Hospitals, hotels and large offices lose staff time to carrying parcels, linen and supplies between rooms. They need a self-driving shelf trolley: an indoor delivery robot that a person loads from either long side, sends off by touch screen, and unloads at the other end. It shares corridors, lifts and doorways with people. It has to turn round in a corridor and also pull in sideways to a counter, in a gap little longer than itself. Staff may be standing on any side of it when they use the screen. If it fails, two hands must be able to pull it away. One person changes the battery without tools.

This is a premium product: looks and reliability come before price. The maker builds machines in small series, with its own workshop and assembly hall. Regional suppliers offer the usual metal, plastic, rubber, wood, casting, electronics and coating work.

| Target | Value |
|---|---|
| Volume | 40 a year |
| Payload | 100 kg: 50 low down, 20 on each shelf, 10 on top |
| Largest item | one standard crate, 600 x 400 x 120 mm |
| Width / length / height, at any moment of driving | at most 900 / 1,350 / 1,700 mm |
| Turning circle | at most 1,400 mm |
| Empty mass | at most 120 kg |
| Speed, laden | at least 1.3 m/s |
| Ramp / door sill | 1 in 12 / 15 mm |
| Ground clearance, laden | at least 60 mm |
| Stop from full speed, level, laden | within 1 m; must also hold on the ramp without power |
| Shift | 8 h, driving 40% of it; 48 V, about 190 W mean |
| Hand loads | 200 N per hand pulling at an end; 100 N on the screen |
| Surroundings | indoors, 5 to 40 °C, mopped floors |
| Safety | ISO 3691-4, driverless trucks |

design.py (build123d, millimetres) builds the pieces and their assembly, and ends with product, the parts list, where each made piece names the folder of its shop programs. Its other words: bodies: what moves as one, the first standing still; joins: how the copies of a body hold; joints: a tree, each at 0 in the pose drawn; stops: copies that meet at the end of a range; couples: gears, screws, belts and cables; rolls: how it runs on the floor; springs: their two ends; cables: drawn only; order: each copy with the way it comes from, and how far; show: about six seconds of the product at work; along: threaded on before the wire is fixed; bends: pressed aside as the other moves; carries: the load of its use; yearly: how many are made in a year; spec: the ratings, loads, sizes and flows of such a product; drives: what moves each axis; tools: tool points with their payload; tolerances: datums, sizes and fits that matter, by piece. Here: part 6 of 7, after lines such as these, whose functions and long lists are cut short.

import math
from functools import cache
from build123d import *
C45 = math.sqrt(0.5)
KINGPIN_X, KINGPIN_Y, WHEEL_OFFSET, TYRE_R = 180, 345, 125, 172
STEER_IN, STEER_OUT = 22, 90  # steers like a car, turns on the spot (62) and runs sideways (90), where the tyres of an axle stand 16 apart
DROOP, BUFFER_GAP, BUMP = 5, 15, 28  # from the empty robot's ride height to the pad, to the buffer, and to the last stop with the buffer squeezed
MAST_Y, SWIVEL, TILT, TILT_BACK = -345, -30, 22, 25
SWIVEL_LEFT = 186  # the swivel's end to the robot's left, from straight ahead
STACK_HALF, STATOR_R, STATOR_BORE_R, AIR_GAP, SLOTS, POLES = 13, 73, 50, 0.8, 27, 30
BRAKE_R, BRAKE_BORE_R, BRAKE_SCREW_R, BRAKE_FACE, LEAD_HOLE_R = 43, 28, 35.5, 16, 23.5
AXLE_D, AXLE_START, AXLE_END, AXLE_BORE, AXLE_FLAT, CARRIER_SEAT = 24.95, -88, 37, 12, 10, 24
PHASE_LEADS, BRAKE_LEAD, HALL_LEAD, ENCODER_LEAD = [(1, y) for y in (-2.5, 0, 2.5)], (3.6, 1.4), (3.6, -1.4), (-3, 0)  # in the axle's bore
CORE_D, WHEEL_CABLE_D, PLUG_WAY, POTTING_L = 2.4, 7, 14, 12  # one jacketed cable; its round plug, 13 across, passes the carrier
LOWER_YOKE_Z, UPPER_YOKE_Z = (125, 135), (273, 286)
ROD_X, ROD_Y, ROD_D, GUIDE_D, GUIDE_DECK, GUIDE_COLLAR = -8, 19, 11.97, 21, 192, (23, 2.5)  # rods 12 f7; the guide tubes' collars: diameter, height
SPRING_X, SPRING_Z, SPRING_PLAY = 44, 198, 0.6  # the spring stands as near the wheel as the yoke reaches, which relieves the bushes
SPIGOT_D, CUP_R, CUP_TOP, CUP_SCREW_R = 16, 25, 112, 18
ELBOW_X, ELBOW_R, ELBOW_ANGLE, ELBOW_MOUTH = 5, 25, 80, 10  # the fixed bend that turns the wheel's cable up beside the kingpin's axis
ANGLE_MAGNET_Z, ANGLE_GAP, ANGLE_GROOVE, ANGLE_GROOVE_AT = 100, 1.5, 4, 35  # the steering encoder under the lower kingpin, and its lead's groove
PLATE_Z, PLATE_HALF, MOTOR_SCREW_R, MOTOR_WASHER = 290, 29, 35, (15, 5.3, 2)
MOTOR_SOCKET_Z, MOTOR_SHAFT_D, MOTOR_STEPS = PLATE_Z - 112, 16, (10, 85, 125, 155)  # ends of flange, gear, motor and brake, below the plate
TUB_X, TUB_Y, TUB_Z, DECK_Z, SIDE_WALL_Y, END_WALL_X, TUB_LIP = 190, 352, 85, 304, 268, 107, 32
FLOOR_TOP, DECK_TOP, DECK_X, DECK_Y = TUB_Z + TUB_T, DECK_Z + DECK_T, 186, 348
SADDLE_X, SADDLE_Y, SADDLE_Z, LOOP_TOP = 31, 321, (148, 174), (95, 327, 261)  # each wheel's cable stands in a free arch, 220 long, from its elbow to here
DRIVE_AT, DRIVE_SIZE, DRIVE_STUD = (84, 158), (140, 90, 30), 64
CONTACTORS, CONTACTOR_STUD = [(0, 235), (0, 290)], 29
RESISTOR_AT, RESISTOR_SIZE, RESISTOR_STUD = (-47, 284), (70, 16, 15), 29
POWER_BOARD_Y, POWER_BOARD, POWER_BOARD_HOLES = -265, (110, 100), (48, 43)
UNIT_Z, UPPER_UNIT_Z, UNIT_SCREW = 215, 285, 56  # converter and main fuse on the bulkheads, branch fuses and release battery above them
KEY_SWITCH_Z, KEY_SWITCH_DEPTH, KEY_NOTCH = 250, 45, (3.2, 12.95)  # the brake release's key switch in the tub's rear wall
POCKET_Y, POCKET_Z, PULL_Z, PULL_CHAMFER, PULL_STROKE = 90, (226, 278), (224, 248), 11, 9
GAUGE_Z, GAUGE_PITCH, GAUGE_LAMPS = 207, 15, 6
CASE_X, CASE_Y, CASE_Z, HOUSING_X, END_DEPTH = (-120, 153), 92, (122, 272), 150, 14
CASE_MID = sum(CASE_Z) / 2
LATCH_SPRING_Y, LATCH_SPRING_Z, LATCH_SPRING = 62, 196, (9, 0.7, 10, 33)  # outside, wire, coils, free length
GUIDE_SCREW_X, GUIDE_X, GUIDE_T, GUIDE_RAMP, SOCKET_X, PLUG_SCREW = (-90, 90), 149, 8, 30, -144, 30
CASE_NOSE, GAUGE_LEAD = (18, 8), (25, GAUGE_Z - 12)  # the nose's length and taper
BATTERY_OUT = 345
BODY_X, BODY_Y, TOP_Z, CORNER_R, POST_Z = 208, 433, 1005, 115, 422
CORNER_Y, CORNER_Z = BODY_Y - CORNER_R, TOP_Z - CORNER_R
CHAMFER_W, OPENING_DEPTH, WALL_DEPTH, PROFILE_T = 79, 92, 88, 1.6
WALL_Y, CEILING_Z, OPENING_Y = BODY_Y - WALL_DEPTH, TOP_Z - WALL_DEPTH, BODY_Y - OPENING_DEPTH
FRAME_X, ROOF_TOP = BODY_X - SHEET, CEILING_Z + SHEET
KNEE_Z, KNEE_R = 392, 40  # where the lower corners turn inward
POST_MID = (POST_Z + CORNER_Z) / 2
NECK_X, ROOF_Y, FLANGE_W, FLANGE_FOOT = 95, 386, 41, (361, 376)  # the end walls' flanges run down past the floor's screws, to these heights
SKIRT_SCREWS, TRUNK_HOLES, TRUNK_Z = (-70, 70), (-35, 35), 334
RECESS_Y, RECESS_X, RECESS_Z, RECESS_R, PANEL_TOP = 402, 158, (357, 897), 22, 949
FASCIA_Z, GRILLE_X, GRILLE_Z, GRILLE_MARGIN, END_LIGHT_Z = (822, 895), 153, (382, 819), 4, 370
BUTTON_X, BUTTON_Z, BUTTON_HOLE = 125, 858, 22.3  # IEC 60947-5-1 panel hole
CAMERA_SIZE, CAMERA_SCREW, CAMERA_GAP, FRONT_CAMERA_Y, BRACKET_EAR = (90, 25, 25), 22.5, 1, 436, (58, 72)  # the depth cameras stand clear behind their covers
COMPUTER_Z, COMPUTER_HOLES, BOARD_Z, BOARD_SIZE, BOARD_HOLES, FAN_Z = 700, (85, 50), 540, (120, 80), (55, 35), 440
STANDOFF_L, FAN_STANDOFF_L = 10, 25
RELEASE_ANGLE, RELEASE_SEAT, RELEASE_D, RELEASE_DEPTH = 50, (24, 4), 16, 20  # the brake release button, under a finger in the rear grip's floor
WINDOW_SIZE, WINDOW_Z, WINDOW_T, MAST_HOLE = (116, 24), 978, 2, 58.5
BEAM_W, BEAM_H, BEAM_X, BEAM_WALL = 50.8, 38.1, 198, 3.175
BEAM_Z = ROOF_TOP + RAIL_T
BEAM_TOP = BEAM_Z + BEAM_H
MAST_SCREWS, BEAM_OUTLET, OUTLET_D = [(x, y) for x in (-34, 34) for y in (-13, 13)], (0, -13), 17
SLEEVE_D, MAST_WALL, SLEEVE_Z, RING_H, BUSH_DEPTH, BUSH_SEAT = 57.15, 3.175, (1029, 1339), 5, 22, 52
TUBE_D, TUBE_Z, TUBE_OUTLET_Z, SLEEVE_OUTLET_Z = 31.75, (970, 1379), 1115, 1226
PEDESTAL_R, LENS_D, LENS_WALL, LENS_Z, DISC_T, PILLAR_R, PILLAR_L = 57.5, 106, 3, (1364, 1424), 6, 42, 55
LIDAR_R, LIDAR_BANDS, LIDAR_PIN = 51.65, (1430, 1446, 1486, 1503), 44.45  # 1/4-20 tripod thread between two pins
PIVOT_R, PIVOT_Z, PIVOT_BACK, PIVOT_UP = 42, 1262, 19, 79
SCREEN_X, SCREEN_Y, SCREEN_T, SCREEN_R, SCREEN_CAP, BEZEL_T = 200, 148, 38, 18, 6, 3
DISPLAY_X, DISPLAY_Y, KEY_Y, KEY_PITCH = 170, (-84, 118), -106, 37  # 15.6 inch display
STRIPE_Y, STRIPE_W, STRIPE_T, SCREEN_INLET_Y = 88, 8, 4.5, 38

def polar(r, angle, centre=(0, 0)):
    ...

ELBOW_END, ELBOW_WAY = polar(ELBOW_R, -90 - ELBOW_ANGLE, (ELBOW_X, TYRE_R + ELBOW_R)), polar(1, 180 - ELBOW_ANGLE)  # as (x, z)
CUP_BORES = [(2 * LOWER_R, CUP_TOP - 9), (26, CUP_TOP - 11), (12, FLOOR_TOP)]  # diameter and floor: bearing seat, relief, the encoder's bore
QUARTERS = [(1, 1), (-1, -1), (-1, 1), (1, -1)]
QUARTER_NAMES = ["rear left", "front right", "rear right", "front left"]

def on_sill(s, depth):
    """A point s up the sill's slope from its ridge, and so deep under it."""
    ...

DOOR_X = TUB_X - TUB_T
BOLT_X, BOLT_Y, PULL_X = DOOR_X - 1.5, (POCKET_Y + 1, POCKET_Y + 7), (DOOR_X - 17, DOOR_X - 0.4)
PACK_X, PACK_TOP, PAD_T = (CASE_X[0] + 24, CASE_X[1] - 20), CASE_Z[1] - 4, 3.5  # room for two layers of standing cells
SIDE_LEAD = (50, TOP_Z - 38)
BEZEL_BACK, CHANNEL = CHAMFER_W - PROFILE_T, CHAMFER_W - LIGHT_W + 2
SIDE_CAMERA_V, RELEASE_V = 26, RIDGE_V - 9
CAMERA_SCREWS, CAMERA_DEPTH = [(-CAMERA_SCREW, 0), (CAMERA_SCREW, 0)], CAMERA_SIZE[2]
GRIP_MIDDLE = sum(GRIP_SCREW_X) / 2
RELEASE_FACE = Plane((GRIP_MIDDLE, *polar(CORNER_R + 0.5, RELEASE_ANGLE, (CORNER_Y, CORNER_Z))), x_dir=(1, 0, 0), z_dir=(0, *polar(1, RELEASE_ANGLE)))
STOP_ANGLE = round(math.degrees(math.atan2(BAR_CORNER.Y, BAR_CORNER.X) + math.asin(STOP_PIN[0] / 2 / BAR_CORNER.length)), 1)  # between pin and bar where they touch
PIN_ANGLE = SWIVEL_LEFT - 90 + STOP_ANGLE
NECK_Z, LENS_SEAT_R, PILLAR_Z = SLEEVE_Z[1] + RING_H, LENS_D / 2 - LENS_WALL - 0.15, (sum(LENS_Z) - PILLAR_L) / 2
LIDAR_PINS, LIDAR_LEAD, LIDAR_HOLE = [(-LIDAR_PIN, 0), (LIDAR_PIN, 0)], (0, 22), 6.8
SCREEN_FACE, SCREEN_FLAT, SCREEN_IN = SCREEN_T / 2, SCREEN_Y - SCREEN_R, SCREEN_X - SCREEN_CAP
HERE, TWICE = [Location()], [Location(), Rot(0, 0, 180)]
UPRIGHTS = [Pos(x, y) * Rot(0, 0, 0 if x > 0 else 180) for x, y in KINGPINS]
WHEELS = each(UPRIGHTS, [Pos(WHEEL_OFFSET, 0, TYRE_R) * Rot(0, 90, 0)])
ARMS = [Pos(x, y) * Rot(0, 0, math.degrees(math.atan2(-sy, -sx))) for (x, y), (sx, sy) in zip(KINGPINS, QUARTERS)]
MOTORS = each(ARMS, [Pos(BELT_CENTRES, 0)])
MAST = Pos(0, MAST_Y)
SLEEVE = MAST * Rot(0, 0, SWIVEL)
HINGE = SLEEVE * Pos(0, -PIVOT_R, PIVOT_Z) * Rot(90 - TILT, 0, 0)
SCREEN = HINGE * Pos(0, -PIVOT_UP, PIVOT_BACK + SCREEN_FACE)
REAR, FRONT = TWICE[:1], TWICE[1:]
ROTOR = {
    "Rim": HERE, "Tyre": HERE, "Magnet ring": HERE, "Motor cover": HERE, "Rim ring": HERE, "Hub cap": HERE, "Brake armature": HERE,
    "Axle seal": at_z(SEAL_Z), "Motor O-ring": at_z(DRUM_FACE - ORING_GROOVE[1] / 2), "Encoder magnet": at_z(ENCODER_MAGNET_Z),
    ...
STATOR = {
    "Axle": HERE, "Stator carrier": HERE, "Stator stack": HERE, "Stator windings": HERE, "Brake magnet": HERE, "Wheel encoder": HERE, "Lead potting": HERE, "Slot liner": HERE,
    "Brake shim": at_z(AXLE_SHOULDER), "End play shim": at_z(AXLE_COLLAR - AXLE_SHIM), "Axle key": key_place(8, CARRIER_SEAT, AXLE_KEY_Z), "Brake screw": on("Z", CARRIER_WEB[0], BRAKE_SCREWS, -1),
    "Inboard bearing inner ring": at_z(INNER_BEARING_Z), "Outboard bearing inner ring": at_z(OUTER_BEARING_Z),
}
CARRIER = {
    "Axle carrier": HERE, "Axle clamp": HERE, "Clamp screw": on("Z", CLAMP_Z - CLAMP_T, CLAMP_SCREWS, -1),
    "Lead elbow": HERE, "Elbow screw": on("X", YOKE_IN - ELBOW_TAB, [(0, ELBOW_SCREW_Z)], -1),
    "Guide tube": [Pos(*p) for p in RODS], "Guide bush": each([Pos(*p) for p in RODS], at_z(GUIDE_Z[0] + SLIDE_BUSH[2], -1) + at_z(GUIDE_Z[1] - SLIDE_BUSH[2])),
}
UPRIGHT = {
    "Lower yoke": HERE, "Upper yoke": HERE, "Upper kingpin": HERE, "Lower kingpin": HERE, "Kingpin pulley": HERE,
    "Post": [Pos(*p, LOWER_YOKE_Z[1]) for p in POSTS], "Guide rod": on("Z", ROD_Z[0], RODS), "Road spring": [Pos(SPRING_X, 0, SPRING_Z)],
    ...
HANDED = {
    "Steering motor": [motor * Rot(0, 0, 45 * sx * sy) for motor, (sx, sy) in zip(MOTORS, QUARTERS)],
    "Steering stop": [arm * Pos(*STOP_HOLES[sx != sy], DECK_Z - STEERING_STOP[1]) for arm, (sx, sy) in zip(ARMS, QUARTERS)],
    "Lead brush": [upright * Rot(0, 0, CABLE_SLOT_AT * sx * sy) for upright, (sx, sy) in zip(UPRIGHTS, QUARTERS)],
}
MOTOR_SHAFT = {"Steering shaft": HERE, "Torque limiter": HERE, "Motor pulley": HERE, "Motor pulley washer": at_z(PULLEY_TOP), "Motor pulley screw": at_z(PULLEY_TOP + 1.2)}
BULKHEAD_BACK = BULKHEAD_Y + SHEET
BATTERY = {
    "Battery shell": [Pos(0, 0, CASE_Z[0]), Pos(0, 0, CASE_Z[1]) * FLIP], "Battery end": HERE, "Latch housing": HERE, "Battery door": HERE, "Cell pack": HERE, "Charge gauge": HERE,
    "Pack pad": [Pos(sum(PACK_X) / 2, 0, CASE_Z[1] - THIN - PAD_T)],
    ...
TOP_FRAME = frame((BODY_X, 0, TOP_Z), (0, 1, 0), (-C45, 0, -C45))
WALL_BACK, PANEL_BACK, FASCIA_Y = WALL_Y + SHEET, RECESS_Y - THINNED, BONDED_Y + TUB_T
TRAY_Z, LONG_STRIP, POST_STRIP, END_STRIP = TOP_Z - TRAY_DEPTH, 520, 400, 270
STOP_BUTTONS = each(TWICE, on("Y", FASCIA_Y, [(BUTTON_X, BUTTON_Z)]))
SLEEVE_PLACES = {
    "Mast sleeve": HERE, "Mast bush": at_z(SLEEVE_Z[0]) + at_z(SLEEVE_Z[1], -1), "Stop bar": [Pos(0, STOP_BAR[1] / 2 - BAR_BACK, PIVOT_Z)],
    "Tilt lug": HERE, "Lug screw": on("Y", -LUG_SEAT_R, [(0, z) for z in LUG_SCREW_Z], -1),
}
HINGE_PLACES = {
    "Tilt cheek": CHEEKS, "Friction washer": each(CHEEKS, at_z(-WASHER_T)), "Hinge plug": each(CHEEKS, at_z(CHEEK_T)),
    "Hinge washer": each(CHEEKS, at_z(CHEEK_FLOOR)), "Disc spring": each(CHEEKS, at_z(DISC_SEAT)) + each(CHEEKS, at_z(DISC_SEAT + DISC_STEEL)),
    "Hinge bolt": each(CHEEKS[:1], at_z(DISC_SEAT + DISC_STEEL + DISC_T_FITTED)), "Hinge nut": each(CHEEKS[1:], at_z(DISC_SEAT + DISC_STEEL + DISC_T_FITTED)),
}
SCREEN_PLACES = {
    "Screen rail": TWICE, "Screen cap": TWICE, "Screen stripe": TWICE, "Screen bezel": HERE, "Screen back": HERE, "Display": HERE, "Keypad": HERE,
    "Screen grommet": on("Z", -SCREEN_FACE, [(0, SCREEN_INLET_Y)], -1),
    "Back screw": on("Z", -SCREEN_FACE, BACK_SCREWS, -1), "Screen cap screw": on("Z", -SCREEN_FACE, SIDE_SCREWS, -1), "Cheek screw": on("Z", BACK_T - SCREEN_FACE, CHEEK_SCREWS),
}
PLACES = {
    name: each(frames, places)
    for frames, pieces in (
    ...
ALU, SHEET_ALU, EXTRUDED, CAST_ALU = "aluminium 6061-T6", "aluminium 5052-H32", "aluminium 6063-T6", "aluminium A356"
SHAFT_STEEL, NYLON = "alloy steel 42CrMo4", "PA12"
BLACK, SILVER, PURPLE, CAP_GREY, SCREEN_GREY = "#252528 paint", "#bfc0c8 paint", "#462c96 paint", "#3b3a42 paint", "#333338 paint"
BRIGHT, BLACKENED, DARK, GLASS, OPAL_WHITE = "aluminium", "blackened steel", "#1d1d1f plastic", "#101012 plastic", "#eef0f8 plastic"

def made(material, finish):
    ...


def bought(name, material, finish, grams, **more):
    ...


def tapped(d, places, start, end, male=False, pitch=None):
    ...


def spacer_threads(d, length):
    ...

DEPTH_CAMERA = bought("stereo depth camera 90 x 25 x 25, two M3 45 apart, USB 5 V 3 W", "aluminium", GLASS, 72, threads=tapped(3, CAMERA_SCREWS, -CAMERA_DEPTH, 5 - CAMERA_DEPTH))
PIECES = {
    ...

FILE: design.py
    "Ear rivet": bought("blind rivet 4 x 10, dome, aluminium, grip 5 to 6.5", "aluminium AlMg3.5", BRIGHT, 0.7, set=True),
    "Stop button body": bought("low-profile emergency stop button, 22 mm hole, 40 mm head, turned to release, 3 NC", "pa6", DARK, 14, threads=tapped(22, [(0, 0)], -13, -0.5, male=True, pitch=1.5)),
    "Stop button head": bought("low-profile emergency stop button, 22 mm hole, 40 mm head, turned to release, 3 NC", "pa6", "#e0231c plastic", 14),
    "Stop button nut": bought("low-profile emergency stop button, 22 mm hole, 40 mm head, turned to release, 3 NC", "pa6", DARK, 4, threads=tapped(22, [(0, 0)], 0, 6, pitch=1.5)),
    "Stop button contacts": bought("low-profile emergency stop button, 22 mm hole, 40 mm head, turned to release, 3 NC", "pa6", "grey plastic", 39),
    "Power button": bought("lit power switch, 22 mm hole, push on and off, 24 V 5 A", "stainless steel", "stainless steel", 28, threads=tapped(22, [(0, 0)], -16, -0.5, male=True, pitch=1)),
    "Power button nut": bought("lit power switch, 22 mm hole, push on and off, 24 V 5 A", "brass", "nickel", 4, threads=tapped(22, [(0, 0)], 0, 3, pitch=1)),
    "Unit standoff": {"bought": "STANDOFF M4x10", "finish": BLACK},
    "Board standoff": {"bought": "STANDOFF M3x10", "finish": BLACK},
    "Fan standoff": {"bought": "STANDOFF M4x25", "finish": BLACK},
    "Computer": bought("fanless embedded computer with GPU, six USB 3 ports, USB-C display port, Ethernet and CAN, 24 V 40 W", "aluminium", "black paint", 950),
    "Router": bought("industrial Wi-Fi and 5G router with switch, 24 V 8 W", "aluminium", "grey paint", 380),
    "Interface board": made("FR4", "green plastic"),
    "Safety controller": bought("two-channel safety controller, 24 V 4 W, four outputs of 2 A", "PC", "yellow plastic", 260),
    "Fan": bought("axial fan 60 x 60 x 15, 24 V 1.5 W, 28 m3/h", "PBT", DARK, 40),
    "Loudspeaker": bought("boxed active loudspeaker 24 V 3 W", "ABS", DARK, 70),
    "Computer screw": {"bought": "ISO7380 M4x8"},
    "Fan screw": {"bought": "ISO7380 M4x20"},
    "Board screw": {"bought": "ISO7380 M3x6"},
    "Top tray": made("ABS", BLACK),
    "Tray mat": made("rubber", "black rubber"),
    "Tray post": made(NYLON, DARK),
    "Ledge post": made(NYLON, DARK),
    "Tray bearer": made(EXTRUDED, BRIGHT),
    "Tray screw": {"bought": "TAPPING 3.5x13", "finish": BLACKENED},
    "Rear lip": made("ABS", BLACK),
    "Front lip": made("ABS", BLACK),
    "Front camera": DEPTH_CAMERA,
    "Camera window": made("acrylic", GLASS),
    "Rear grip liner left": made(NYLON, PURPLE),
    "Rear grip liner right": made(NYLON, PURPLE),
    "Front grip liner left": made(NYLON, PURPLE),
    "Front grip liner right": made(NYLON, PURPLE),
    "Grip insert": {"bought": "INSERT M4x8"},
    "Grip screw": {"bought": "ISO7380 M4x12"},
    "Grip leg screw": {"bought": "ISO7380 M4x10", "finish": BLACKENED},
    "Mast beam": made(EXTRUDED, BRIGHT),
    "Mast foot": made(ALU, BLACK),
    "Mast tube": made(ALU, BRIGHT),
    "Mast neck": made(ALU, BLACK),
    "Lidar plate": made(ALU, BLACK),
    "Lidar base": bought("16-beam lidar, 103 mm, 24 V 8 W, Ethernet", "aluminium", SILVER, 330, threads=tapped(6.35, [(0, 0)], LIDAR_BANDS[0], LIDAR_BANDS[0] + 9, pitch=1.27)),
    "Lidar window": bought("16-beam lidar, 103 mm, 24 V 8 W, Ethernet", "PC", GLASS, 380),
    "Lidar cap": bought("16-beam lidar, 103 mm, 24 V 8 W, Ethernet", "aluminium", SILVER, 120),
    "Beam shoe": made(ALU, BRIGHT),
    "Shoe screw": {"bought": "ISO7380 M5x10"},
    "Beam screw": {"bought": "ISO4762 M5x10"},
    "Mast screw": {"bought": "ISO4762 M5x20"},
    "Nut plate": made("stainless steel 304", "stainless steel"),
    "Cable bush": bought("nylon cable bush for a 17 mm hole, bore 15", "PA6", DARK, 0.3),
    "Foot lock screw": {"bought": "ISO4026 M6x16"},
    "Foot set screw": {"bought": "ISO4026 M6x10"},
    "Neck set screw": {"bought": "ISO4026 M6x6"},
    "Neck pin": {"bought": "ISO2338 4x10"},
    "Stop pin": bought("hardened dowel pin 6 m6 x 40, steel, ISO 8734", "hardened steel, 60 HRC", "ground steel", 8.88),
    "Stop bar": made("stainless steel 304", "stainless steel"),
    "Thrust shim": bought("shim ring 32 x 45 x 0.2, steel, DIN 988", "steel", "steel", 1.2),
    "Wave washer": bought("wave spring washer for bearing 6004, 41.6 x 35 x 0.5, 75 N", "spring steel", "steel", 1.6, flexible=True),
    "Signal lens": made("acrylic", "#4a4c55 plastic"),
    "Signal lamp ring": bought("addressable RGB LED ring 72 mm, 24 V 3 W", "FR4", "white plastic", 18),
    "Pillar": bought("male-female hexagon standoff M4 x 55 + 6, 7 across flats, brass", "brass", "nickel", 19, threads=spacer_threads(4, PILLAR_L)),
    "Pillar screw": {"bought": "ISO7380 M4x16"},
    "Lidar pin": {"bought": "ISO2338 4x12"},
    "Lidar screw": bought("socket cap screw 1/4-20 x 5/8", "steel", "zinc steel", 6, threads=tapped(6.35, [(0, 0)], 0, -15.9, male=True, pitch=1.27)),
    "Mast sleeve": made(ALU, BLACK),
    "Mast bush": made("acetal (POM)", "#d9dadd plastic"),
    "Tilt lug": made(ALU, BLACK),
    "Lug screw": {"bought": "ISO4762 M5x20"},
    "Tilt cheek": made(ALU, BRIGHT),
    "Friction washer": bought("plastic washer M8, 8.4 x 24 x 2, wide, nylon", "pa66", "white nylon", 0.9),
    "Hinge washer": {"bought": "ISO7089 M8"},
    "Disc spring": bought("conical spring washer 16 x 8.2 x 0.9, 1.25 high, squeezed to 0.99 by 1010 N", "spring steel 51CrV4", BLACKENED, 1.05),
    "Hinge plug": made("acetal (POM)", DARK),
    "Hinge bolt": {"bought": "ISO4762 M8x75"},
    "Hinge nut": {"bought": "ISO7040 M8"},
    "Screen rail": made(EXTRUDED, SCREEN_GREY),
    "Screen cap": made(NYLON, SCREEN_GREY),
    "Screen stripe": made(NYLON, PURPLE),
    "Screen bezel": made("ABS", SCREEN_GREY),
    "Screen back": made(SHEET_ALU, SCREEN_GREY),
    "Display": bought("15.6 inch touch display with controller, one USB-C lead for power, picture and touch, 12 W", "glass", GLASS, 900),
    "Keypad": bought("five-key capacitive keypad, USB 5 V", "PC", "#38393e plastic", 25),
    "Back screw": {"bought": "ISO7380 M3x6"},
    "Screen cap screw": {"bought": "TAPPING 3.5x13", "finish": BLACKENED},
    "Cheek screw": {"bought": "ISO7380 M5x10"},
}


def copies(name, share=0, shares=1):
    """The names of a piece's copies, or of one of their equal shares: a corner's, an end's or a side's."""
    count = len(PLACES[name]) // shares
    return [f"{name}-{share * count + k + 1}" for k in range(count)]


def one(name, k=0):
    return f"{name}-{k + 1}"


def every(pieces, share=0, shares=1):
    return [copy for name in pieces for copy in copies(name, share, shares)]


def point(place, x=0, y=0, z=0):
    return [round(v, 3) for v in (place * Pos(x, y, z)).position]


def way_of(place, x=0, y=0, z=1):
    return [round(v, 4) for v in (place * Pos(x, y, z)).position - place.position]


# ---------------------------------------------------------------- Joins
def joined(how, piece, base, first=0, count=None):
    """Joins a run of a piece's copies to the copies of its base, shared out evenly."""
    ours, theirs = copies(piece)[first:][:count], copies(base) if base in PLACES else [base]
    return [[copy, theirs[k * len(theirs) // len(ours)], how] for k, copy in enumerate(ours)]


PRESSED = [
    ("Axle seal", "Rim"), ("Inboard bearing outer ring", "Rim"), ("Outboard bearing outer ring", "Motor cover"), ("Stator carrier", "Axle"), ("Stator stack", "Stator carrier"),
    ("Guide tube", "Axle carrier"), ("Guide bush", "Guide tube"), ("Guide rod", "Lower yoke"), ("Guide rod", "Upper yoke"), ("Lower kingpin", "Lower yoke"),
    ("Upper kingpin", "Upper yoke"), ("Yoke dowel", "Upper yoke"), ("Yoke dowel", "Upper kingpin"),
    ("Upper bearing outer ring", "Steering plate"), ("Lower bearing outer ring", "Bearing cup"), ("Steering stop", "Steering plate"),
    ("Column foot dowel", "Corner column"), ("Column head dowel", "Corner column"), ("Tub clinch nut", "Tub"), ("End clinch nut", "Tub"),
    ("Bulkhead clinch nut", "Bulkhead"), ("Unit clinch nut", "Bulkhead"), ("Socket clinch nut", "Socket bracket"), ("Power board standoff", "Tub"), ("Floor stud", "Tub"), ("Door stud", "Battery door"),
    ("Wall clinch nut", "End wall"), ("Unit standoff", "End wall"), ("Board standoff", "End wall"), ("Fan standoff", "End wall"), ("Stop pin", "Mast tube"), ("Neck pin", "Mast neck"),
    ("Air filter", "End panel"), ("Mast bush", "Mast sleeve"), ("Lidar pin", "Lidar plate"), ("Hinge plug", "Tilt cheek"),
]
BONDED = [
    ("Magnet ring", "Rim"), ("Wheel encoder", "Axle"), ("Lead potting", "Axle"), ("Slot liner", "Axle"), ("Encoder magnet", "Motor cover"),
    ("Rebound pad", "Lower yoke"), ("Lower bearing inner ring", "Lower kingpin"), ("Steering magnet", "Lower kingpin"), ("Steering encoder", "Bearing cup"), ("Lead saddle", "Tub"),
    ("Cable bush", "Mast beam"), ("Sill bead", "Sill"), ("End bead", "End skirt"), ("Cell pack", "Battery shell-1"), ("Pack pad", "Battery shell-2"), ("Charge gauge", "Battery door"),
    ("Floor side seal", "Sill"), ("Floor seam seal", "Cargo floor-1"), ("Tray mat", "Top tray"), ("Corner bezel", "Side plate"), ("Foot trim left", "Foot bezel left"), ("Foot trim right", "Foot bezel right"),
    ("Foot bezel left", "End wall"), ("Foot bezel right", "End wall"), ("Foot bezel left", "Sill"), ("Tray bearer", "Top tray"),
    ("Post diffuser", "Post bezel"), ("Post light strip", "Post bezel"), ("End diffuser", "End panel"), ("End light strip", "End diffuser"), ("Side camera", "Camera bezel"),
    ("Door release", "Top bezel"), ("Door catch", "Post bezel"), ("Panel post", "End panel"), ("Rear fascia", "End panel-1"), ("Front fascia", "End panel-2"),
    ("Rear grille", "End panel-1"), ("Grille", "End panel-2"),
    ("Signal lens", "Mast neck"), ("Loudspeaker", "End wall-2"), ("Camera window", "Front lip"), ("Rear grip liner left", "Rear lip"), ("Rear grip liner right", "Rear lip"),
    ("Front grip liner left", "Front lip"), ("Front grip liner right", "Front lip"), ("Signal lamp ring", "Mast neck"), ("Screen stripe", "Screen cap"), ("Display", "Screen bezel"), ("Keypad", "Screen bezel"),
]
COVERS, LINERS = every(["Corner cover left", "Corner cover right"]), [f"{end} grip liner {hand}-1" for end in ("Rear", "Front") for hand in ("left", "right")]
HOODS = every(["Corner hood left", "Corner hood right"])
# The screws of wheels, uprights, steering drives and mast get thread lock, which also seals the holes of the motor covers and the rims.
JOINS = [
    *[join for pair in PRESSED for join in joined("press", *pair)], *[join for pair in BONDED for join in joined("glue", *pair)],
    *[join for light in ("Long diffuser", "Long light strip") for join in joined("glue", light, "Camera bezel", 0, 2) + joined("glue", light, "Sill", 2)],
    *[[bezel, one(light, k), "glue"] for light in ("Long diffuser", "Long light strip") for k in range(2) for bezel in copies("Top bezel", k, 2)],
    *[[brush, cover, "glue"] for brush, cover in zip(copies("Lead brush"), COVERS)],
    *[[insert, cover, "press"] for k, cover in enumerate(COVERS) for insert in copies("Cover insert", k, 4)],
    *[[one(bead, k), hood, "glue"] for k, hood in enumerate(HOODS) for bead in ("Hood side bead", "Hood end bead")],
    *[[bezel, sill, "glue"] for bezel, sill in zip(copies("Foot bezel right"), copies("Sill")[::-1])],
    *[[post, one("Tray bearer", k // 2), "glue"] for k, post in enumerate(every(["Tray post", "Ledge post"]))],
    *[[insert, liner, "press"] for k, liner in enumerate(LINERS) for insert in copies("Grip insert", k, len(LINERS))],
    *joined("glue", "Shelf rib", "Lower shelf", 0, 2), *joined("glue", "Shelf rib", "Upper shelf", 2),
    *[["Floor mat-1", half, "rests"] for half in copies("Cargo floor")],
    *[["Screen bezel-1", frame_piece, "glue"] for frame_piece in every(["Screen rail", "Screen cap"])],
]


# ---------------------------------------------------------------- Motion
BODIES = {"chassis": ["Tub-1"], "battery": every(BATTERY), "latch": ["Battery pull-1"], "sleeve": every(SLEEVE_PLACES), "screen": every(HINGE_PLACES) + every(SCREEN_PLACES)}
JOINTS, STOPS, BENDS, COUPLES, SPRINGS, DRIVES = [], [], [], [], [], []
for k, (corner, (sx, sy)) in enumerate(zip(QUARTER_NAMES, QUARTERS)):
    upright, carrier, wheel, gear = (f"{corner} {part}" for part in ("upright", "carrier", "wheel", "gear"))
    steering, suspension, swing = f"{corner} steering", f"{corner} suspension", sorted([-STEER_IN * sx * sy, STEER_OUT * sx * sy])
    BODIES |= {upright: every(UPRIGHT, k, 4), carrier: every(CARRIER, k, 4) + every(STATOR, k, 4), wheel: every(ROTOR, k, 4), gear: every(MOTOR_SHAFT, k, 4)}
    JOINTS += [
        {"name": steering, "type": "hinge", "on": "chassis", "moves": upright, "at": point(UPRIGHTS[k], z=PLATE_Z), "axis": [0, 0, 1], "range": swing},
        {"name": suspension, "type": "slide", "on": upright, "moves": carrier, "at": point(UPRIGHTS[k], ROD_X, 0, TYRE_R), "axis": [0, 0, 1], "range": [-DROOP, BUMP]},
        {"name": wheel, "type": "hinge", "on": carrier, "moves": wheel, "at": point(WHEELS[k]), "axis": [1, 0, 0]},
        {"name": gear, "type": "hinge", "on": "chassis", "moves": gear, "at": point(MOTORS[k], z=PLATE_Z), "axis": [0, 0, 1]},
    ]
    STOPS += [{"joint": suspension, "at": -DROOP, "between": [one("Axle carrier", k), one("Rebound pad", k)]}]
    STOPS += [{"joint": suspension, "at": BUMP, "between": [one("Guide tube", 2 * k), one("Upper yoke", k)]}]
    STOPS += [{"joint": steering, "at": at, "between": [one("Upper yoke", k), one("Steering stop", k)]} for at in swing]
    BENDS += [[one("Bump stop", k), one("Axle carrier", k)]]
    COUPLES += [{"follows": gear, "drive": steering, "between": [one("Motor pulley", k), one("Kingpin pulley", k)], "belt": one("Steering belt", k)}]
    SPRINGS += [{"copy": one("Road spring", k), "from": [carrier, point(UPRIGHTS[k], SPRING_X, 0, SPRING_Z)], "to": [upright, point(UPRIGHTS[k], SPRING_X, 0, UPPER_YOKE_Z[0])]}]
    DRIVES += [
        {"joint": steering, "by": [one("Steering motor", k), one("Steering shaft", k)], "rated": 42, "peak": 60, "speed": 150, "brake": True},
        {"joint": wheel, "by": [one("Stator stack", k), one("Magnet ring", k)], "rated": 15, "peak": 45, "speed": 504, "brake": True},
    ]
for k, end in enumerate(("rear", "front")):
    BODIES[f"{end} stop button"] = [one("Stop button head", k)]
    JOINTS += [{"name": f"{end} stop button", "type": "slide", "on": "chassis", "moves": f"{end} stop button", "at": point(STOP_BUTTONS[k], z=33), "axis": way_of(STOP_BUTTONS[k], z=-1), "range": [0, 5]}]
SWIVEL_RANGE = [round(SWIVEL_LEFT - SWIVEL - 360 + 2 * STOP_ANGLE, 1), SWIVEL_LEFT - SWIVEL]
JOINTS += [
    {"name": "swivel", "type": "hinge", "on": "chassis", "moves": "sleeve", "at": point(MAST, z=PIVOT_Z), "axis": [0, 0, 1], "range": SWIVEL_RANGE, "holds_by": ["Thrust shim-1", "Mast bush-2"]},
    {"name": "tilt", "type": "hinge", "on": "sleeve", "moves": "screen", "at": point(HINGE), "axis": way_of(HINGE, -1, 0, 0), "range": [-TILT, TILT_BACK - TILT], "holds_by": ["Friction washer-1", "Tilt lug-1"]},
    {"name": "battery", "type": "slide", "on": "chassis", "moves": "battery", "at": [0, 0, CASE_MID], "axis": [1, 0, 0], "range": [0, BATTERY_OUT], "comes_out": True, "after": {"latch": PULL_STROKE}},
    {"name": "latch", "type": "slide", "on": "battery", "moves": "latch", "at": [sum(PULL_X) / 2, 0, PULL_Z[1]], "axis": [0, 0, -1], "range": [0, PULL_STROKE]},
]
STOPS += [
    *[{"joint": "swivel", "at": at, "between": ["Stop bar-1", "Stop pin-1"]} for at in SWIVEL_RANGE],
    *[{"joint": "tilt", "at": at, "between": ["Screen back-1", "Tilt lug-1"]} for at in (-TILT, TILT_BACK - TILT)],
    {"joint": "battery", "at": 0, "between": ["Battery plug-1", "Battery socket-1"]},
    *[{"joint": "latch", "at": at, "between": ["Battery pull-1", "Latch housing-1"]} for at in (0, PULL_STROKE)],
]
SPRINGS += [
    {"copy": copy, "from": ["battery", point(place)], "to": ["latch", point(place, z=PULL_Z[0] - LATCH_SPRING_Z)]} for copy, place in zip(copies("Latch spring"), PLACES["Latch spring"])
]


# ---------------------------------------------------------------- Cables
def lead(d, *corners, colour="black", on=None, body="chassis"):
    """A cable along a chain of corners, each rounded to a little over three diameters; a corner may name its body."""
    bodies = [c[0] if isinstance(c[0], str) else body for c in corners]
    spots = [Vector(point(on or Location(), *(c[1] if isinstance(c[0], str) else c))) for c in corners]
    ways = [(b - a).normalized() for a, b in zip(spots, spots[1:])]
    through = [(bodies[0], spots[0], ways[0])]
    for name, spot, before, after in zip(bodies[1:], spots[1:], ways, ways[1:]):
        back = 3.3 * d * math.tan(math.radians(before.get_angle(after)) / 2)
        through += [(name, spot - before * back, before), (name, spot + after * back, after)] if back > 0.5 else [(name, spot, before)]
    through += [(bodies[-1], spots[-1], ways[-1])]
    return {"d": d, "finish": f"{colour} rubber", "through": [[name, [round(v, 2) for v in spot], [round(v, 3) for v in way]] for name, spot, way in through]}


def lamp_lead(*corners, fanned=(), **more):
    """An addressable lamp's three cores (24 V, data, ground) side by side; at the fanned points they spread to the plug's pitch."""
    cores = []
    for k, colour in ((-1, "red"), (0, "green"), (1, "black")):
        core = lead(3, *corners, colour=colour, **more) | {"d": 1}
        for n, (_, spot, _) in enumerate(core["through"]):
            shift = (PLUG_PITCH, 0, 0) if {n, n - len(core["through"])} & set(fanned) else (C45, C45, C45)
            spot[:] = [round(v + k * by, 2) for v, by in zip(spot, shift)]
        cores.append(core)
    return cores


PLUG_PITCH, FIRST_END, BOTH_ENDS = 2.5, (0, 1), (0, 1, -2, -1)  # JST XH
DUCT_X, SOCKET_Z, STUD_Z = -168, FLOOR_TOP + DRIVE_SIZE[2] + 8, FLOOR_TOP + 62
POWER_IN, POWER_OUT = [(x, 38) for x in (-12, 12)], [(x, -38) for x in (-33, -11, 11, 33)]  # terminals, about the power board's middle
BOARD_TOP, BOARD_FACE = TUB_Z + STANDOFF_L + 1.6, -WALL_Y - STANDOFF_L - 1.6
LOWER_PLUGS, UPPER_PLUGS = [(x, -32) for x in (-40, -24, -8, 8, 24, 40)], [(x, 32) for x in (-40, -24, -8, 8, 24, 40)]  # sockets, about the interface board's middle
UNIT_TOP, UNIT_FOOT, CONTROLLER_TOP, CONTROLLER_FOOT = COMPUTER_Z + 57, COMPUTER_Z - 57, BOARD_Z + 42, BOARD_Z - 42


def socket_of(k, column, row, rise):
    """A servo drive's socket and the corner above it; columns count outward, row 1 is toward the robot's end."""
    (sx, sy), (x, y) = QUARTERS[k], DRIVE_AT
    return [(sx * (x + 36 * column), sy * (y + 28 * row), z) for z in (SOCKET_Z + rise, SOCKET_Z)]


def terminal(place, rise):
    return [(place[0], POWER_BOARD_Y + place[1], BOARD_TOP + z) for z in (0, rise)]


def plug(place, off):
    return [(place[0], BOARD_FACE - y, BOARD_Z + place[1]) for y in (0, off)]


def corner_leads(k):
    """From a servo drive: the wheel's cable, which parts into its cores inside the axle; the steering motor; the kingpin's encoder."""
    (sx, sy), carrier, wheel, parted = QUARTERS[k], f"{QUARTER_NAMES[k]} carrier", WHEELS[k], AXLE_START + POTTING_L + 4

    def here(x, y, z):
        return sx * x, sy * y, z

    def core(bore, *inside, colour):
        return lead(CORE_D, (*bore, parted), *inside, colour=colour, on=wheel, body=carrier)

    low, high, (end_x, end_z), (way_x, way_z) = FLOOR_TOP + 34, SADDLE_Z[1], ELBOW_END, ELBOW_WAY
    cable = lead(WHEEL_CABLE_D, *socket_of(k, 1, 1, 49)[::-1], here(150, 238, SOCKET_Z + 49), here(150, 238, low), here(80, 308, low), here(SADDLE_X, SADDLE_Y, low), here(SADDLE_X, SADDLE_Y, high))
    cable["through"] += [["chassis", list(here(*LOOP_TOP)), list(here(1, 0, 0))]]
    cable["through"] += [[carrier, point(UPRIGHTS[k], end_x + out * way_x, 0, end_z + out * way_z), way_of(UPRIGHTS[k], -way_x, 0, -way_z)] for out in (ELBOW_MOUTH, 0)]
    cable["through"] += lead(WHEEL_CABLE_D, (0, 0, ELBOW_X - WHEEL_OFFSET), (0, 0, parted), on=wheel, body=carrier)["through"]
    groove = [point(ARMS[k], *polar(r, ANGLE_GROOVE_AT * sx * sy), FLOOR_TOP + 2) for r in (CUP_BORES[-1][0] / 2, CUP_R + 8)]
    phases = [
        core((x, y), (x, y, 11), (LEAD_HOLE_R, y, 11), (LEAD_HOLE_R, y, -17), (STATOR_BORE_R + 4, y, -17), colour=colour) for (x, y), colour in zip(PHASE_LEADS, ("yellow", "green", "blue"))
    ]
    return [
        cable, *phases, core(BRAKE_LEAD, (*BRAKE_LEAD, 7.5), (18, BRAKE_LEAD[1], 7.5), (*polar(BRAKE_BORE_R, 40), 7.5), colour="red"),
        core(HALL_LEAD, (*HALL_LEAD, 7.5), (21, 0, 7.5), (21, 0, -20.5), (*polar(STATOR_BORE_R + 4, -30), -17), colour="white"), core(ENCODER_LEAD, (*ENCODER_LEAD, AXLE_END), colour="grey"),
        lead(6, point(HANDED["Steering motor"][k], 40, 0, MOTOR_SOCKET_Z), *socket_of(k, 0, 1, MOTOR_SOCKET_Z - SOCKET_Z), colour="orange"),
        lead(3, *groove, here(160, 292, FLOOR_TOP + 2), here(163, 150, FLOOR_TOP + 2), here(163, 150, SOCKET_Z + 20), *socket_of(k, 1, -1, 20), colour="grey"),
    ]

def supply_leads():
    return [
        lead(5, (SOCKET_X, 12, CASE_MID), (DUCT_X, 12, CASE_MID), (DUCT_X, 115, CASE_MID + 8), (7 - UNIT_SCREW, 115, CASE_MID + 8), colour="red"),
        lead(5, (0, 130, UNIT_Z - 17), (0, 224, UNIT_Z - 17), (0, 224, STUD_Z), colour="red"),
        lead(5, (0, 246, STUD_Z), (0, 246, STUD_Z + 22), (0, 279, STUD_Z + 22), (0, 279, STUD_Z), colour="red"),
        lead(5, (0, 301, STUD_Z), (0, 301, 205), (0, 170, 260), (DUCT_X, 170, 260), (DUCT_X, -170, 260), (-12, -200, 260), *terminal(POWER_IN[0], 120)[::-1], colour="red"),
        lead(5, (SOCKET_X, -12, CASE_MID), (DUCT_X, -12, CASE_MID), (DUCT_X, -160, CASE_MID), (12, -190, CASE_MID), *terminal(POWER_IN[1], 70)[::-1]),
        lead(5, (7 - UNIT_SCREW, 115, UNIT_Z + 12), (DUCT_X, 115, UNIT_Z + 12), (DUCT_X, -115, UNIT_Z + 12), (7 - UNIT_SCREW, -115, UNIT_Z + 12), colour="brown"),
        lead(4, (SOCKET_X, -6, CASE_MID + 5), (DUCT_X + 9, -6, CASE_MID + 5), (DUCT_X + 9, -115, CASE_MID + 5), (7 - UNIT_SCREW, -115, CASE_MID + 5)),
        *[lead(3, (x, y, FLOOR_TOP + RESISTOR_SIZE[2]), (x, y, STUD_Z - 5), (-4, y, STUD_Z - 5), colour="red") for x, y in ((RESISTOR_AT[0], 279), (RESISTOR_AT[0], 301))],
        lead(6, *terminal(POWER_OUT[1], 70), (-25, -200, 167), *socket_of(1, 0, -1, 41), colour="red"),
        lead(6, *terminal(POWER_OUT[2], 70), (25, -200, 167), *socket_of(3, 0, -1, 41), colour="red"),
        lead(6, *terminal(POWER_OUT[0], 85), (-36, -205, 182), (DUCT_X + 8, -150, 155), (DUCT_X + 8, 130, 155), *socket_of(2, 0, -1, 29), colour="red"),
        lead(6, *terminal(POWER_OUT[3], 110), (30, -180, 210), (DUCT_X - 6, -150, 182), (DUCT_X - 6, 150, 182), (40, 160, 170), *socket_of(0, 0, -1, 44), colour="red"),
        *[lead(5, (PACK_X[0], y, CASE_MID), (CASE_X[0], y, CASE_MID), colour=colour, body="battery") for y, colour in ((10, "red"), (-10, "black"))],
        lead(3, (PACK_X[1], *GAUGE_LEAD), (DOOR_X - 12, *GAUGE_LEAD), (DOOR_X - 4, GAUGE_LEAD[0], GAUGE_Z - 2), body="battery"),
    ]


def trunk(end, hole, dx=0, dz=0):
    """Up through the deck, out through a grommet, and up behind an end wall."""
    x = hole + dx
    return [(x, end * 200, 280), (x, end * 200, TRUNK_Z + dz), (x, end * 376, TRUNK_Z + dz), (math.copysign(40, hole) + dx, end * 376, 400)]


def over_roof(x, z=935):
    """From behind the front wall, over the mast's beam and under the tray, to behind the rear wall."""
    return [(-x, -378, 880), (-x, -378, 985), (-x, -326, 985), (-x, -306, 970), (-x, -285, z), (x, 300, z), (x, 362, z), (x, 362, 880)]


def brake_leads():
    """The drives' 24 V, and the release circuit: its own battery, key, both stop buttons, release button, drives."""
    z, side, back = UPPER_UNIT_Z, 7 - UNIT_SCREW, TUB_Y - KEY_SWITCH_DEPTH

    def from_button(x):
        """From a lug of the release button, and down past the roof's edge."""
        return [*[point(RELEASE_FACE.location, x, 0, -RELEASE_DEPTH - out) for out in (0, 15)], *[(GRIP_MIDDLE + x, ROOF_Y + 7, ROOF_TOP + up) for up in (12, -22)]]

    upper, lower, stop_x, stop_y = KEY_SWITCH_Z + 15, KEY_SWITCH_Z - 15, BUTTON_X - 19, FASCIA_Y - 26
    return [
        lead(5, (0, -112, UNIT_Z + 37), (0, -112, z - 17), colour="brown"),
        lead(4, (-42, -BULKHEAD_BACK - 26, z), *socket_of(1, -1, 1, z - SOCKET_Z), colour="brown"),
        lead(4, (side, -115, z - 9), (DUCT_X + 6, -115, z - 9), (DUCT_X + 6, 186, z - 9), *socket_of(2, -1, 1, z - 9 - SOCKET_Z), colour="brown"),
        *[lead(4, *socket_of(a, -1, 1, 22)[::-1], *socket_of(b, -1, 1, 22), colour="brown") for a, b in ((0, 2), (1, 3))],
        lead(3, (side, -108, z + 7), (DUCT_X + 12, -108, z + 7), (DUCT_X + 12, 115, z + 7), (side, 115, z + 7), colour="brown"),
        lead(4, (15, BULKHEAD_BACK + 50, z), (10, 250, upper), (10, back, upper), colour="pink"),
        lead(4, (10, back, lower), (10, 280, lower), (40, 200, lower), *trunk(1, 35, 5, 0.5), (96, 384, 480), (92, stop_y, BUTTON_Z - 12), (stop_x, stop_y, BUTTON_Z - 12), colour="pink"),
        lead(4, (stop_x, stop_y, BUTTON_Z + 12), (-46, 362, BUTTON_Z + 12), *over_roof(-46)[-2:0:-1], (46, -378, BUTTON_Z + 12), (-stop_x, -stop_y, BUTTON_Z + 12), colour="pink"),
        lead(4, (-stop_x, -stop_y, BUTTON_Z - 12), (-46, -378, BUTTON_Z - 12), *over_roof(46, 928)[1:-1], (46, 362, 897), *from_button(-3)[::-1], colour="pink"),
        lead(4, *from_button(3), (180, ROOF_Y + 7, 897), (180, 380, 480), *trunk(1, 35, -5, 0.5)[::-1], *socket_of(0, -1, 1, 60), colour="pink"),
        lead(4, *socket_of(2, -1, 1, 70)[::-1], (DUCT_X + 12, 186, 196), (DUCT_X + 12, -186, 196), *socket_of(1, -1, 1, 70), colour="pink"),
        lead(3, (-10, back, upper), (-10, 290, upper), (-30.5, 285, 280), (-30.5, 285, TRUNK_Z), *trunk(1, -35, 4.5)[2:], (-34, 376, CONTROLLER_FOOT), colour="yellow"),
    ]


def control_leads():
    coils = [lead(3, (21, y, FLOOR_TOP + 25), (40 + 4 * k, y, FLOOR_TOP + 25), (40 + 4 * k, 215, 200), *trunk(1, 35, 4 * k - 2, -3), (38 + 4 * k, 376, CONTROLLER_FOOT)) for k, (_, y) in enumerate(CONTACTORS)]
    rear_stop, front_stop = (point(end, BUTTON_X - 19, FASCIA_Y - 40, BUTTON_Z) for end in TWICE)
    return [
        lead(6, (42, -BULKHEAD_BACK - 26, UPPER_UNIT_Z), (35, -200, UPPER_UNIT_Z), *trunk(-1, 30, 5)[1:], (40, -382, 470), *plug(LOWER_PLUGS[5], 25)[::-1], colour="brown"),
        lead(5, (7 - UNIT_SCREW, -118, UPPER_UNIT_Z), (DUCT_X, -118, UPPER_UNIT_Z), (DUCT_X, 150, UPPER_UNIT_Z), (-35, 200, UPPER_UNIT_Z), *trunk(1, -35)[1:], (-40, 376, CONTROLLER_FOOT), colour="brown"),
        lead(4, (-30, 372, CONTROLLER_TOP), (-30, 372, UNIT_FOOT), colour="brown"), *coils,
        lead(5, *socket_of(0, -1, -1, 30)[::-1], (48, 160, 156), (35, 180, 230), *trunk(1, 35, 0, 3), (44, 376, CONTROLLER_FOOT), colour="violet"),
        *[lead(5, *socket_of(a, -1, -1, 22)[::-1], *socket_of(b, -1, -1, 22), colour="violet") for a, b in ((0, 2), (1, 3))],
        lead(5, *socket_of(2, -1, -1, 42)[::-1], (DUCT_X, 112, 168), (DUCT_X, -112, 168), *socket_of(1, -1, -1, 42), colour="violet"),
        lead(5, *socket_of(1, -1, -1, 30)[::-1], (-48, -165, 156), (-35, -180, 230), *trunk(-1, -35), (-40, -382, 470), *plug(LOWER_PLUGS[0], 25)[::-1], colour="violet"),
        lead(3, (SOCKET_X, 0, CASE_MID - 4), (DUCT_X + 10, 0, CASE_MID - 4), (DUCT_X + 10, 120, CASE_MID - 14), *socket_of(2, -1, -1, 57), colour="violet"),
        lead(4, rear_stop, (90, rear_stop[1], BUTTON_Z), (100, 372, 790), (100, 372, 620), (40, 372, 610), (40, 372, CONTROLLER_TOP), colour="yellow"),
        lead(4, front_stop, (-33, front_stop[1], BUTTON_Z), (-33, -379, 900), *over_roof(33)[1:], (106, 365, 800), (106, 365, 612), (30, 365, 602), (30, 365, CONTROLLER_TOP), colour="yellow"),
        lead(3, (-BUTTON_X, FASCIA_Y - 30, BUTTON_Z), (-BUTTON_X, 360, BUTTON_Z), (-102, 360, 825), (-102, 360, 440), *trunk(1, -35, -4.5)[:0:-1],
             (-39.5, 200, UNIT_Z + 33), (DUCT_X - 4, 150, UNIT_Z + 33), (DUCT_X - 4, -115, UNIT_Z + 33), (7 - UNIT_SCREW, -115, UNIT_Z + 33)),
        lead(3, (0, 378, FAN_Z + 30), (0, 378, CONTROLLER_FOOT)),
        lead(3, (LOWER_PLUGS[3][0], -378, FAN_Z + 30), *plug(LOWER_PLUGS[3], 21.4)[::-1]),
        lead(3, (-70, -365, FAN_Z + 35), (-70, -370, 490), (LOWER_PLUGS[1][0], -370, 490), *plug(LOWER_PLUGS[1], 13.4)[::-1]),
        *lamp_lead((40, -RECESS_Y + 3, END_LIGHT_Z), (40, -388, END_LIGHT_Z), (36, -391, 480), *plug(LOWER_PLUGS[4], 34)[::-1], fanned=BOTH_ENDS),
        *lamp_lead(*plug(LOWER_PLUGS[2], 34), (-108, -390, 600), (-108, -385, 790), *over_roof(37), (110, 385, 790), (110, 385, END_LIGHT_Z), (110, RECESS_Y - 3, END_LIGHT_Z), fanned=BOTH_ENDS),
        *[lead(4, *plug(place, 20), (place[0], BOARD_FACE - 20, UNIT_FOOT), colour=colour) for place, colour in ((UPPER_PLUGS[2], "brown"), (UPPER_PLUGS[3], "grey"))],
        lead(5, (-42, -378, UNIT_TOP), *over_roof(42, 942)[1:], (42, 362, UNIT_TOP), colour="blue"),
    ]


def sensor_leads():
    def down_mast(dx, dy, x):
        outlet = BEAM_OUTLET[0] + dx, MAST_Y + BEAM_OUTLET[1] + dy
        return [(dx, MAST_Y + dy, BEAM_TOP - BEAM_WALL), (*outlet, BEAM_Z + 10), (*outlet, 880), (x, -366, 810)]

    annulus = (TUBE_D / 2 + SLEEVE_D / 2 - MAST_WALL) / 2
    display = lead(4, (0, 0, -2), (0, SCREEN_INLET_Y, -2), (0, SCREEN_INLET_Y, -SCREEN_FACE - 2), on=SCREEN, body="screen")
    display["through"] += lead(4, (0, -34, SLEEVE_OUTLET_Z + 2), (0, -annulus, SLEEVE_OUTLET_Z + 2), (0, -annulus, SLEEVE_OUTLET_Z - 14), on=SLEEVE, body="sleeve")["through"]
    for body, angle, z, fall in (("sleeve", -100, 1185, 60), ("sleeve", -62, 1157, 60), ("chassis", -24, 1127, 65), ("chassis", 8, 1094, 62), ("chassis", 48, 1080, 0)):  # slack for the swivel
        run, drop = polar(1, -fall)
        display["through"] += [[body, point(MAST, *polar(annulus, angle), z), [round(v, 3) for v in (*polar(run, angle + 90), drop)]]]
    inside = [point(MAST, 0, y, TUBE_OUTLET_Z + z) for y, z in ((annulus, -16), (annulus, 3), (-7, 3), (-7, -40))]
    display["through"] += lead(4, *inside, *down_mast(0, -4, -20), (-20, -366, UNIT_TOP))["through"]
    left, right = (polar(6.5, PIN_ANGLE + side) for side in (-90, 90))  # on either side of the stop pin
    lamp = [point(MAST, *p) for p in ((30, 0, PILLAR_Z + 4), (30, 0, 1395), (*left, 1395), (*left, PIVOT_Z - 30))]
    lidar = [point(MAST, *p) for p in ((*LIDAR_LEAD, LIDAR_BANDS[0]), (*LIDAR_LEAD, 1412), (*right, 1394), (*right, PIVOT_Z - 30))]
    floor_camera = [(CAMERA_SIZE[0] / 2, 400, 917), (62, 400, 917), (62, 388, 880)]
    side_camera = [point(TOP_FRAME, 0, BEZEL_BACK - 12, SIDE_CAMERA_V), (BODY_X + 14, 0, 954), (BODY_X + 14, SIDE_LEAD[0] - 1.3, SIDE_LEAD[1] - 1.3), (150, SIDE_LEAD[0] - 1.3, SIDE_LEAD[1] - 1.3)]
    return [
        display, lead(3, (0, KEY_Y, SCREEN_FACE - BEZEL_T - 3), (0, KEY_Y, 0), (0, -70, 0), on=SCREEN, body="screen"),
        lead(5, *lidar, *down_mast(-3, 1, -46), (-46, -366, UNIT_TOP), colour="blue"),
        *lamp_lead(*lamp, *down_mast(4, 1, -98), (-98, -370, 620), *plug(UPPER_PLUGS[0], 14)[::-1], fanned=BOTH_ENDS),
        lead(3, (38, CAMERA_DEPTH - FRONT_CAMERA_Y, WINDOW_Z), (45, -378, WINDOW_Z), (45, -378, UNIT_TOP), colour="grey"),
        lead(3, *[point(FRONT[0], *p) for p in floor_camera], (-62, -372, 800), (-62, -372, UNIT_TOP), colour="grey"),
        lead(3, *[(-x, y, z) for x, y, z in floor_camera], (-52, 376, 850), (-41, 362, 850), *over_roof(-41)[-2::-1], (41, -378, UNIT_TOP), colour="grey"),
        *[
            lead(3, *[point(side, *p) for p in side_camera], (x, -200, 950), *over_roof(-x, 950)[4::-1], (x, -378, UNIT_TOP), colour="grey")
            for side, x in zip(TWICE, (37, 33))
        ],
    ]


def light_leads(k):
    """One side's ring of strips: fed through the side plate, then from strip to strip behind the surround."""
    side, u, v = TWICE[k], CHAMFER_W - 9, 8.5
    x, r = BODY_X + (u - v) * C45, CORNER_R - (u + v) * C45
    ends = POST_MID + POST_STRIP / 2, POST_MID - POST_STRIP / 2

    def round_the_corner(end):
        return [(x, end * (CORNER_Y + r * c), CORNER_Z + r * s) for c, s in ((0.27, 1), (0.73, 0.73), (1, 0.27))] + [(x, end * (CORNER_Y + r), ends[0])]

    def down_to_sill(end):
        hole_x, hole_z = on_sill(11, 7)
        return [(x, end * (CORNER_Y + r), ends[1]), (x, end * (CORNER_Y + r), KNEE_Z + 12), (hole_x + 2, end * 358, hole_z + 4), (hole_x, end * 340, hole_z), (hole_x, end * LONG_STRIP / 2, hole_z)]

    hole = [(50, SIDE_LEAD[0] + 1.3, SIDE_LEAD[1] + 1.3), (BODY_X + 14, SIDE_LEAD[0] + 1.3, SIDE_LEAD[1] + 1.3), (BODY_X + 14, -200, SIDE_LEAD[1] + 1.3), (x - 8, -CORNER_Y - 10, CORNER_Z + r + 2)]
    from_board = [*plug(UPPER_PLUGS[1 + 3 * k], 18 + 8 * k), (-102, -374 - 8 * k, 615), (-102, -374 - 8 * k, 790), *over_roof(48 + 4 * k, 955)[:5]]
    return [
        *lamp_lead(*from_board, *[point(side, *p) for p in hole + round_the_corner(-1)[1:]], fanned=FIRST_END),
        *lamp_lead(*down_to_sill(-1), on=side), *lamp_lead(*down_to_sill(1), on=side),
        *lamp_lead((x, LONG_STRIP / 2, CORNER_Z + r), *round_the_corner(1), on=side),
    ]


# 48 V, 45 A peak: battery, socket, 50 A main fuse, two contactors in series, power board (four 15 A fuses), four servo drives; 6 mm2, then 2 x 2.5 mm2.
#   The first contactor charges the drives through the resistor across the second, which closes half a second later.
# 24 V, 12 A: converter between the main fuse's 15 A tap and the socket's minus; the power button switches it by its remote input. It feeds five branch fuses:
#   7.5 A, front trunk (1.5 mm2): interface board. Its 5 A fuse feeds the computer, and through that the lidar, the display and all five cameras;
#     light strips, signal lamp, front fan and loudspeaker each have a resettable fuse of 0.5 or 1.1 A.
#   5 A twice (1 mm2), for the front and for the rear drives: two wheel brakes of 16 W, two steering brakes of 10 W, logic and encoders, 2.4 A on each fuse.
#   2 A, rear trunk (0.5 mm2): safety controller, which feeds the contactors' coils, the router and the rear fan.  1 A: the release battery's charger.
# Each corner's servo drive: the wheel's cable (three phase cores of 1.5 mm2, 20 A peak; brake; Hall sensors and thermistor; wheel encoder) with a keyed round plug,
#   a robot cable for bends of 7.5 diameters and 360 degrees of twist a metre; steering motor with its encoder and brake (hybrid cable, 6 A peak); the kingpin's encoder.
# Both stop buttons: safety controller, which drops both contactors, and by the violet CAN and safe-torque-off chain the drives and their brakes.
# Brake release (pink, 1 mm2, 4.4 A), all in series: release battery, key switch, the third contact of the rear and of the front stop button, release button, the drives'
#   release inputs. All eight brakes lift only while the key is turned, neither stop is struck and a finger holds the button in the rear grip, even with the main
#   battery out. The key's other contact (yellow) makes the safety controller stop the robot and hold the contactors open.
# Power: 130 W standing, with the brakes shut and the strips at a third; 155 W more at 1.5 m/s with the brakes open. A shift drives 40% of its time: 190 W, 8 hours.
# Both boards are lacquered, and the contactors' studs wear boots. The cables are tied to bulkheads, deck and walls; ties, boots and plugs are left off
CABLES = [*supply_leads(), *brake_leads(), *[cable for k in range(4) for cable in corner_leads(k)], *control_leads(), *sensor_leads(), *light_leads(0), *light_leads(1)]


# ---------------------------------------------------------------- Order of assembly
ABOVE, BELOW = [0, 0, 1], [0, 0, -1]


def put(what, way=None, travel=100, **more):
    step = {"put": [what] if isinstance(what, str) else what}
    return {**step, "from": way, "travel": travel, **more} if way else {**step, **more}


def driven(name, share=0, shares=1, travel=40, way=(0, 0, 1)):
    """Steps for copies that each go in along their own axis: screws, nuts, rivets, pins."""
    steps = {}
    for copy in copies(name, share, shares):
        steps.setdefault(tuple(way_of(PLACES[name][int(copy.split("-")[-1]) - 1], *way)), []).append(copy)
    return [put(together, list(along), travel) for along, together in steps.items()]


def reached(name, share, shares, *moves):
    """A step for copies that a hand brings round a corner; the moves lead from their place outward."""
    return put(copies(name, share, shares), path=[list(move) for move in moves])


def group(name, *steps):
    return {"group": name, "steps": list(steps)}


def bearing(name, k):
    return [one(f"{name} bearing {ring} ring", k) for ring in ("inner", "outer")]


def corner_groups(k):
    """A wheel, the upright that it is clamped to, and their steering drive."""
    out, back, down = way_of(WHEELS[k]), way_of(WHEELS[k], z=-1), way_of(WHEELS[k], 1, 0, 0)
    corner = QUARTER_NAMES[k]

    def fit(name, way=None, travel=100):
        return put(copies(name, k, 4), way, travel)

    return [
        group(
            f"{corner} stator", fit("Axle"), fit("Axle key", down, 20), fit("Stator carrier", out), fit("Slot liner", down, 20), put(every(["Stator stack", "Stator windings"], k, 4), back, 120),
            fit("Brake magnet", out), *driven("Brake screw", k, 4), fit("End play shim", back), fit("Brake shim", out), fit("Wheel encoder", out),
            put(one("Lead potting", k), in_place="poured"),
        ),
        group(f"{corner} motor cover", fit("Motor cover"), fit("Encoder magnet", back), put(bearing("Outboard", k), back), fit("Brake armature", back), *driven("Armature screw", k, 4)),
        group(f"{corner} rim ring", fit("Rim ring"), fit("Tyre O-ring", back, 20)),
        group(
            f"{corner} wheel", fit("Rim"), fit("Axle seal", back), put(bearing("Inboard", k), out), fit("Magnet ring", out), fit("Motor O-ring", out),
            put(f"@{corner} stator", out, 150), put(f"@{corner} motor cover", out), *driven("Motor cover screw", k, 4), *driven("Tyre valve", k, 4),
            fit("Tyre", out, 150), put(f"@{corner} rim ring", out), *driven("Rim screw", k, 4), fit("Hub cap", out), *driven("Hub cap screw", k, 4, 60),
        ),
        group(f"{corner} carrier", fit("Axle carrier"), fit("Guide tube", ABOVE), *driven("Guide bush", k, 4)),
        # The dowel holes are drilled and reamed through the pressed pair, which then stays together, also as a spare.
        group(f"{corner} kingpin", fit("Upper kingpin"), fit("Upper yoke", BELOW), fit("Yoke dowel", BELOW), fit("Bump stop", BELOW)),
        group(
            f"{corner} upright", fit("Lower yoke"), fit("Lower kingpin", BELOW), fit("Steering magnet", BELOW), fit("Rebound pad", ABOVE), fit("Guide rod", ABOVE), fit("Post", ABOVE), *driven("Lower post screw", k, 4),
            put(f"@{corner} carrier", ABOVE, 200), fit("Road spring", ABOVE, 120), put(f"@{corner} kingpin", ABOVE), *driven("Upper post screw", k, 4),
            put(f"@{corner} wheel", out), fit("Axle clamp", BELOW), *driven("Clamp screw", k, 4, 60), fit("Lead elbow", back), *driven("Elbow screw", k, 4),
        ),
        group(
            f"{corner} steering drive", fit("Steering plate"), fit("Steering stop", ABOVE), put(bearing("Upper", k), BELOW), put(every(["Steering motor", "Steering shaft"], k, 4), BELOW),
            fit("Motor washer", ABOVE), *driven("Motor screw", k, 4), fit("Belt cam", ABOVE), *driven("Cam screw", k, 4),
        ),
    ]


def column_steps(k):
    """A bearing cup with its column; and the cover that goes over them."""
    corner = QUARTER_NAMES[k]
    return [
        group(f"{corner} column", put(one("Corner column", k)), *driven("Column foot dowel", k, 4), *driven("Column head dowel", k, 4)),
        group(f"{corner} cup", put(one("Bearing cup", k)), put(one("Steering encoder", k), BELOW), put(bearing("Lower", k), ABOVE), put(f"@{corner} column", ABOVE), *driven("Column foot screw", k, 4)),
        put(f"@{corner} cup", ABOVE, 250), *driven("Cup screw", k, 4),
        group(f"{corner} cover", put(COVERS[k]), *driven("Cover insert", k, 4), *driven("Lead brush", k, 4, 10, (1, 0, 0))), put(f"@{corner} cover", ABOVE, 250),
    ]
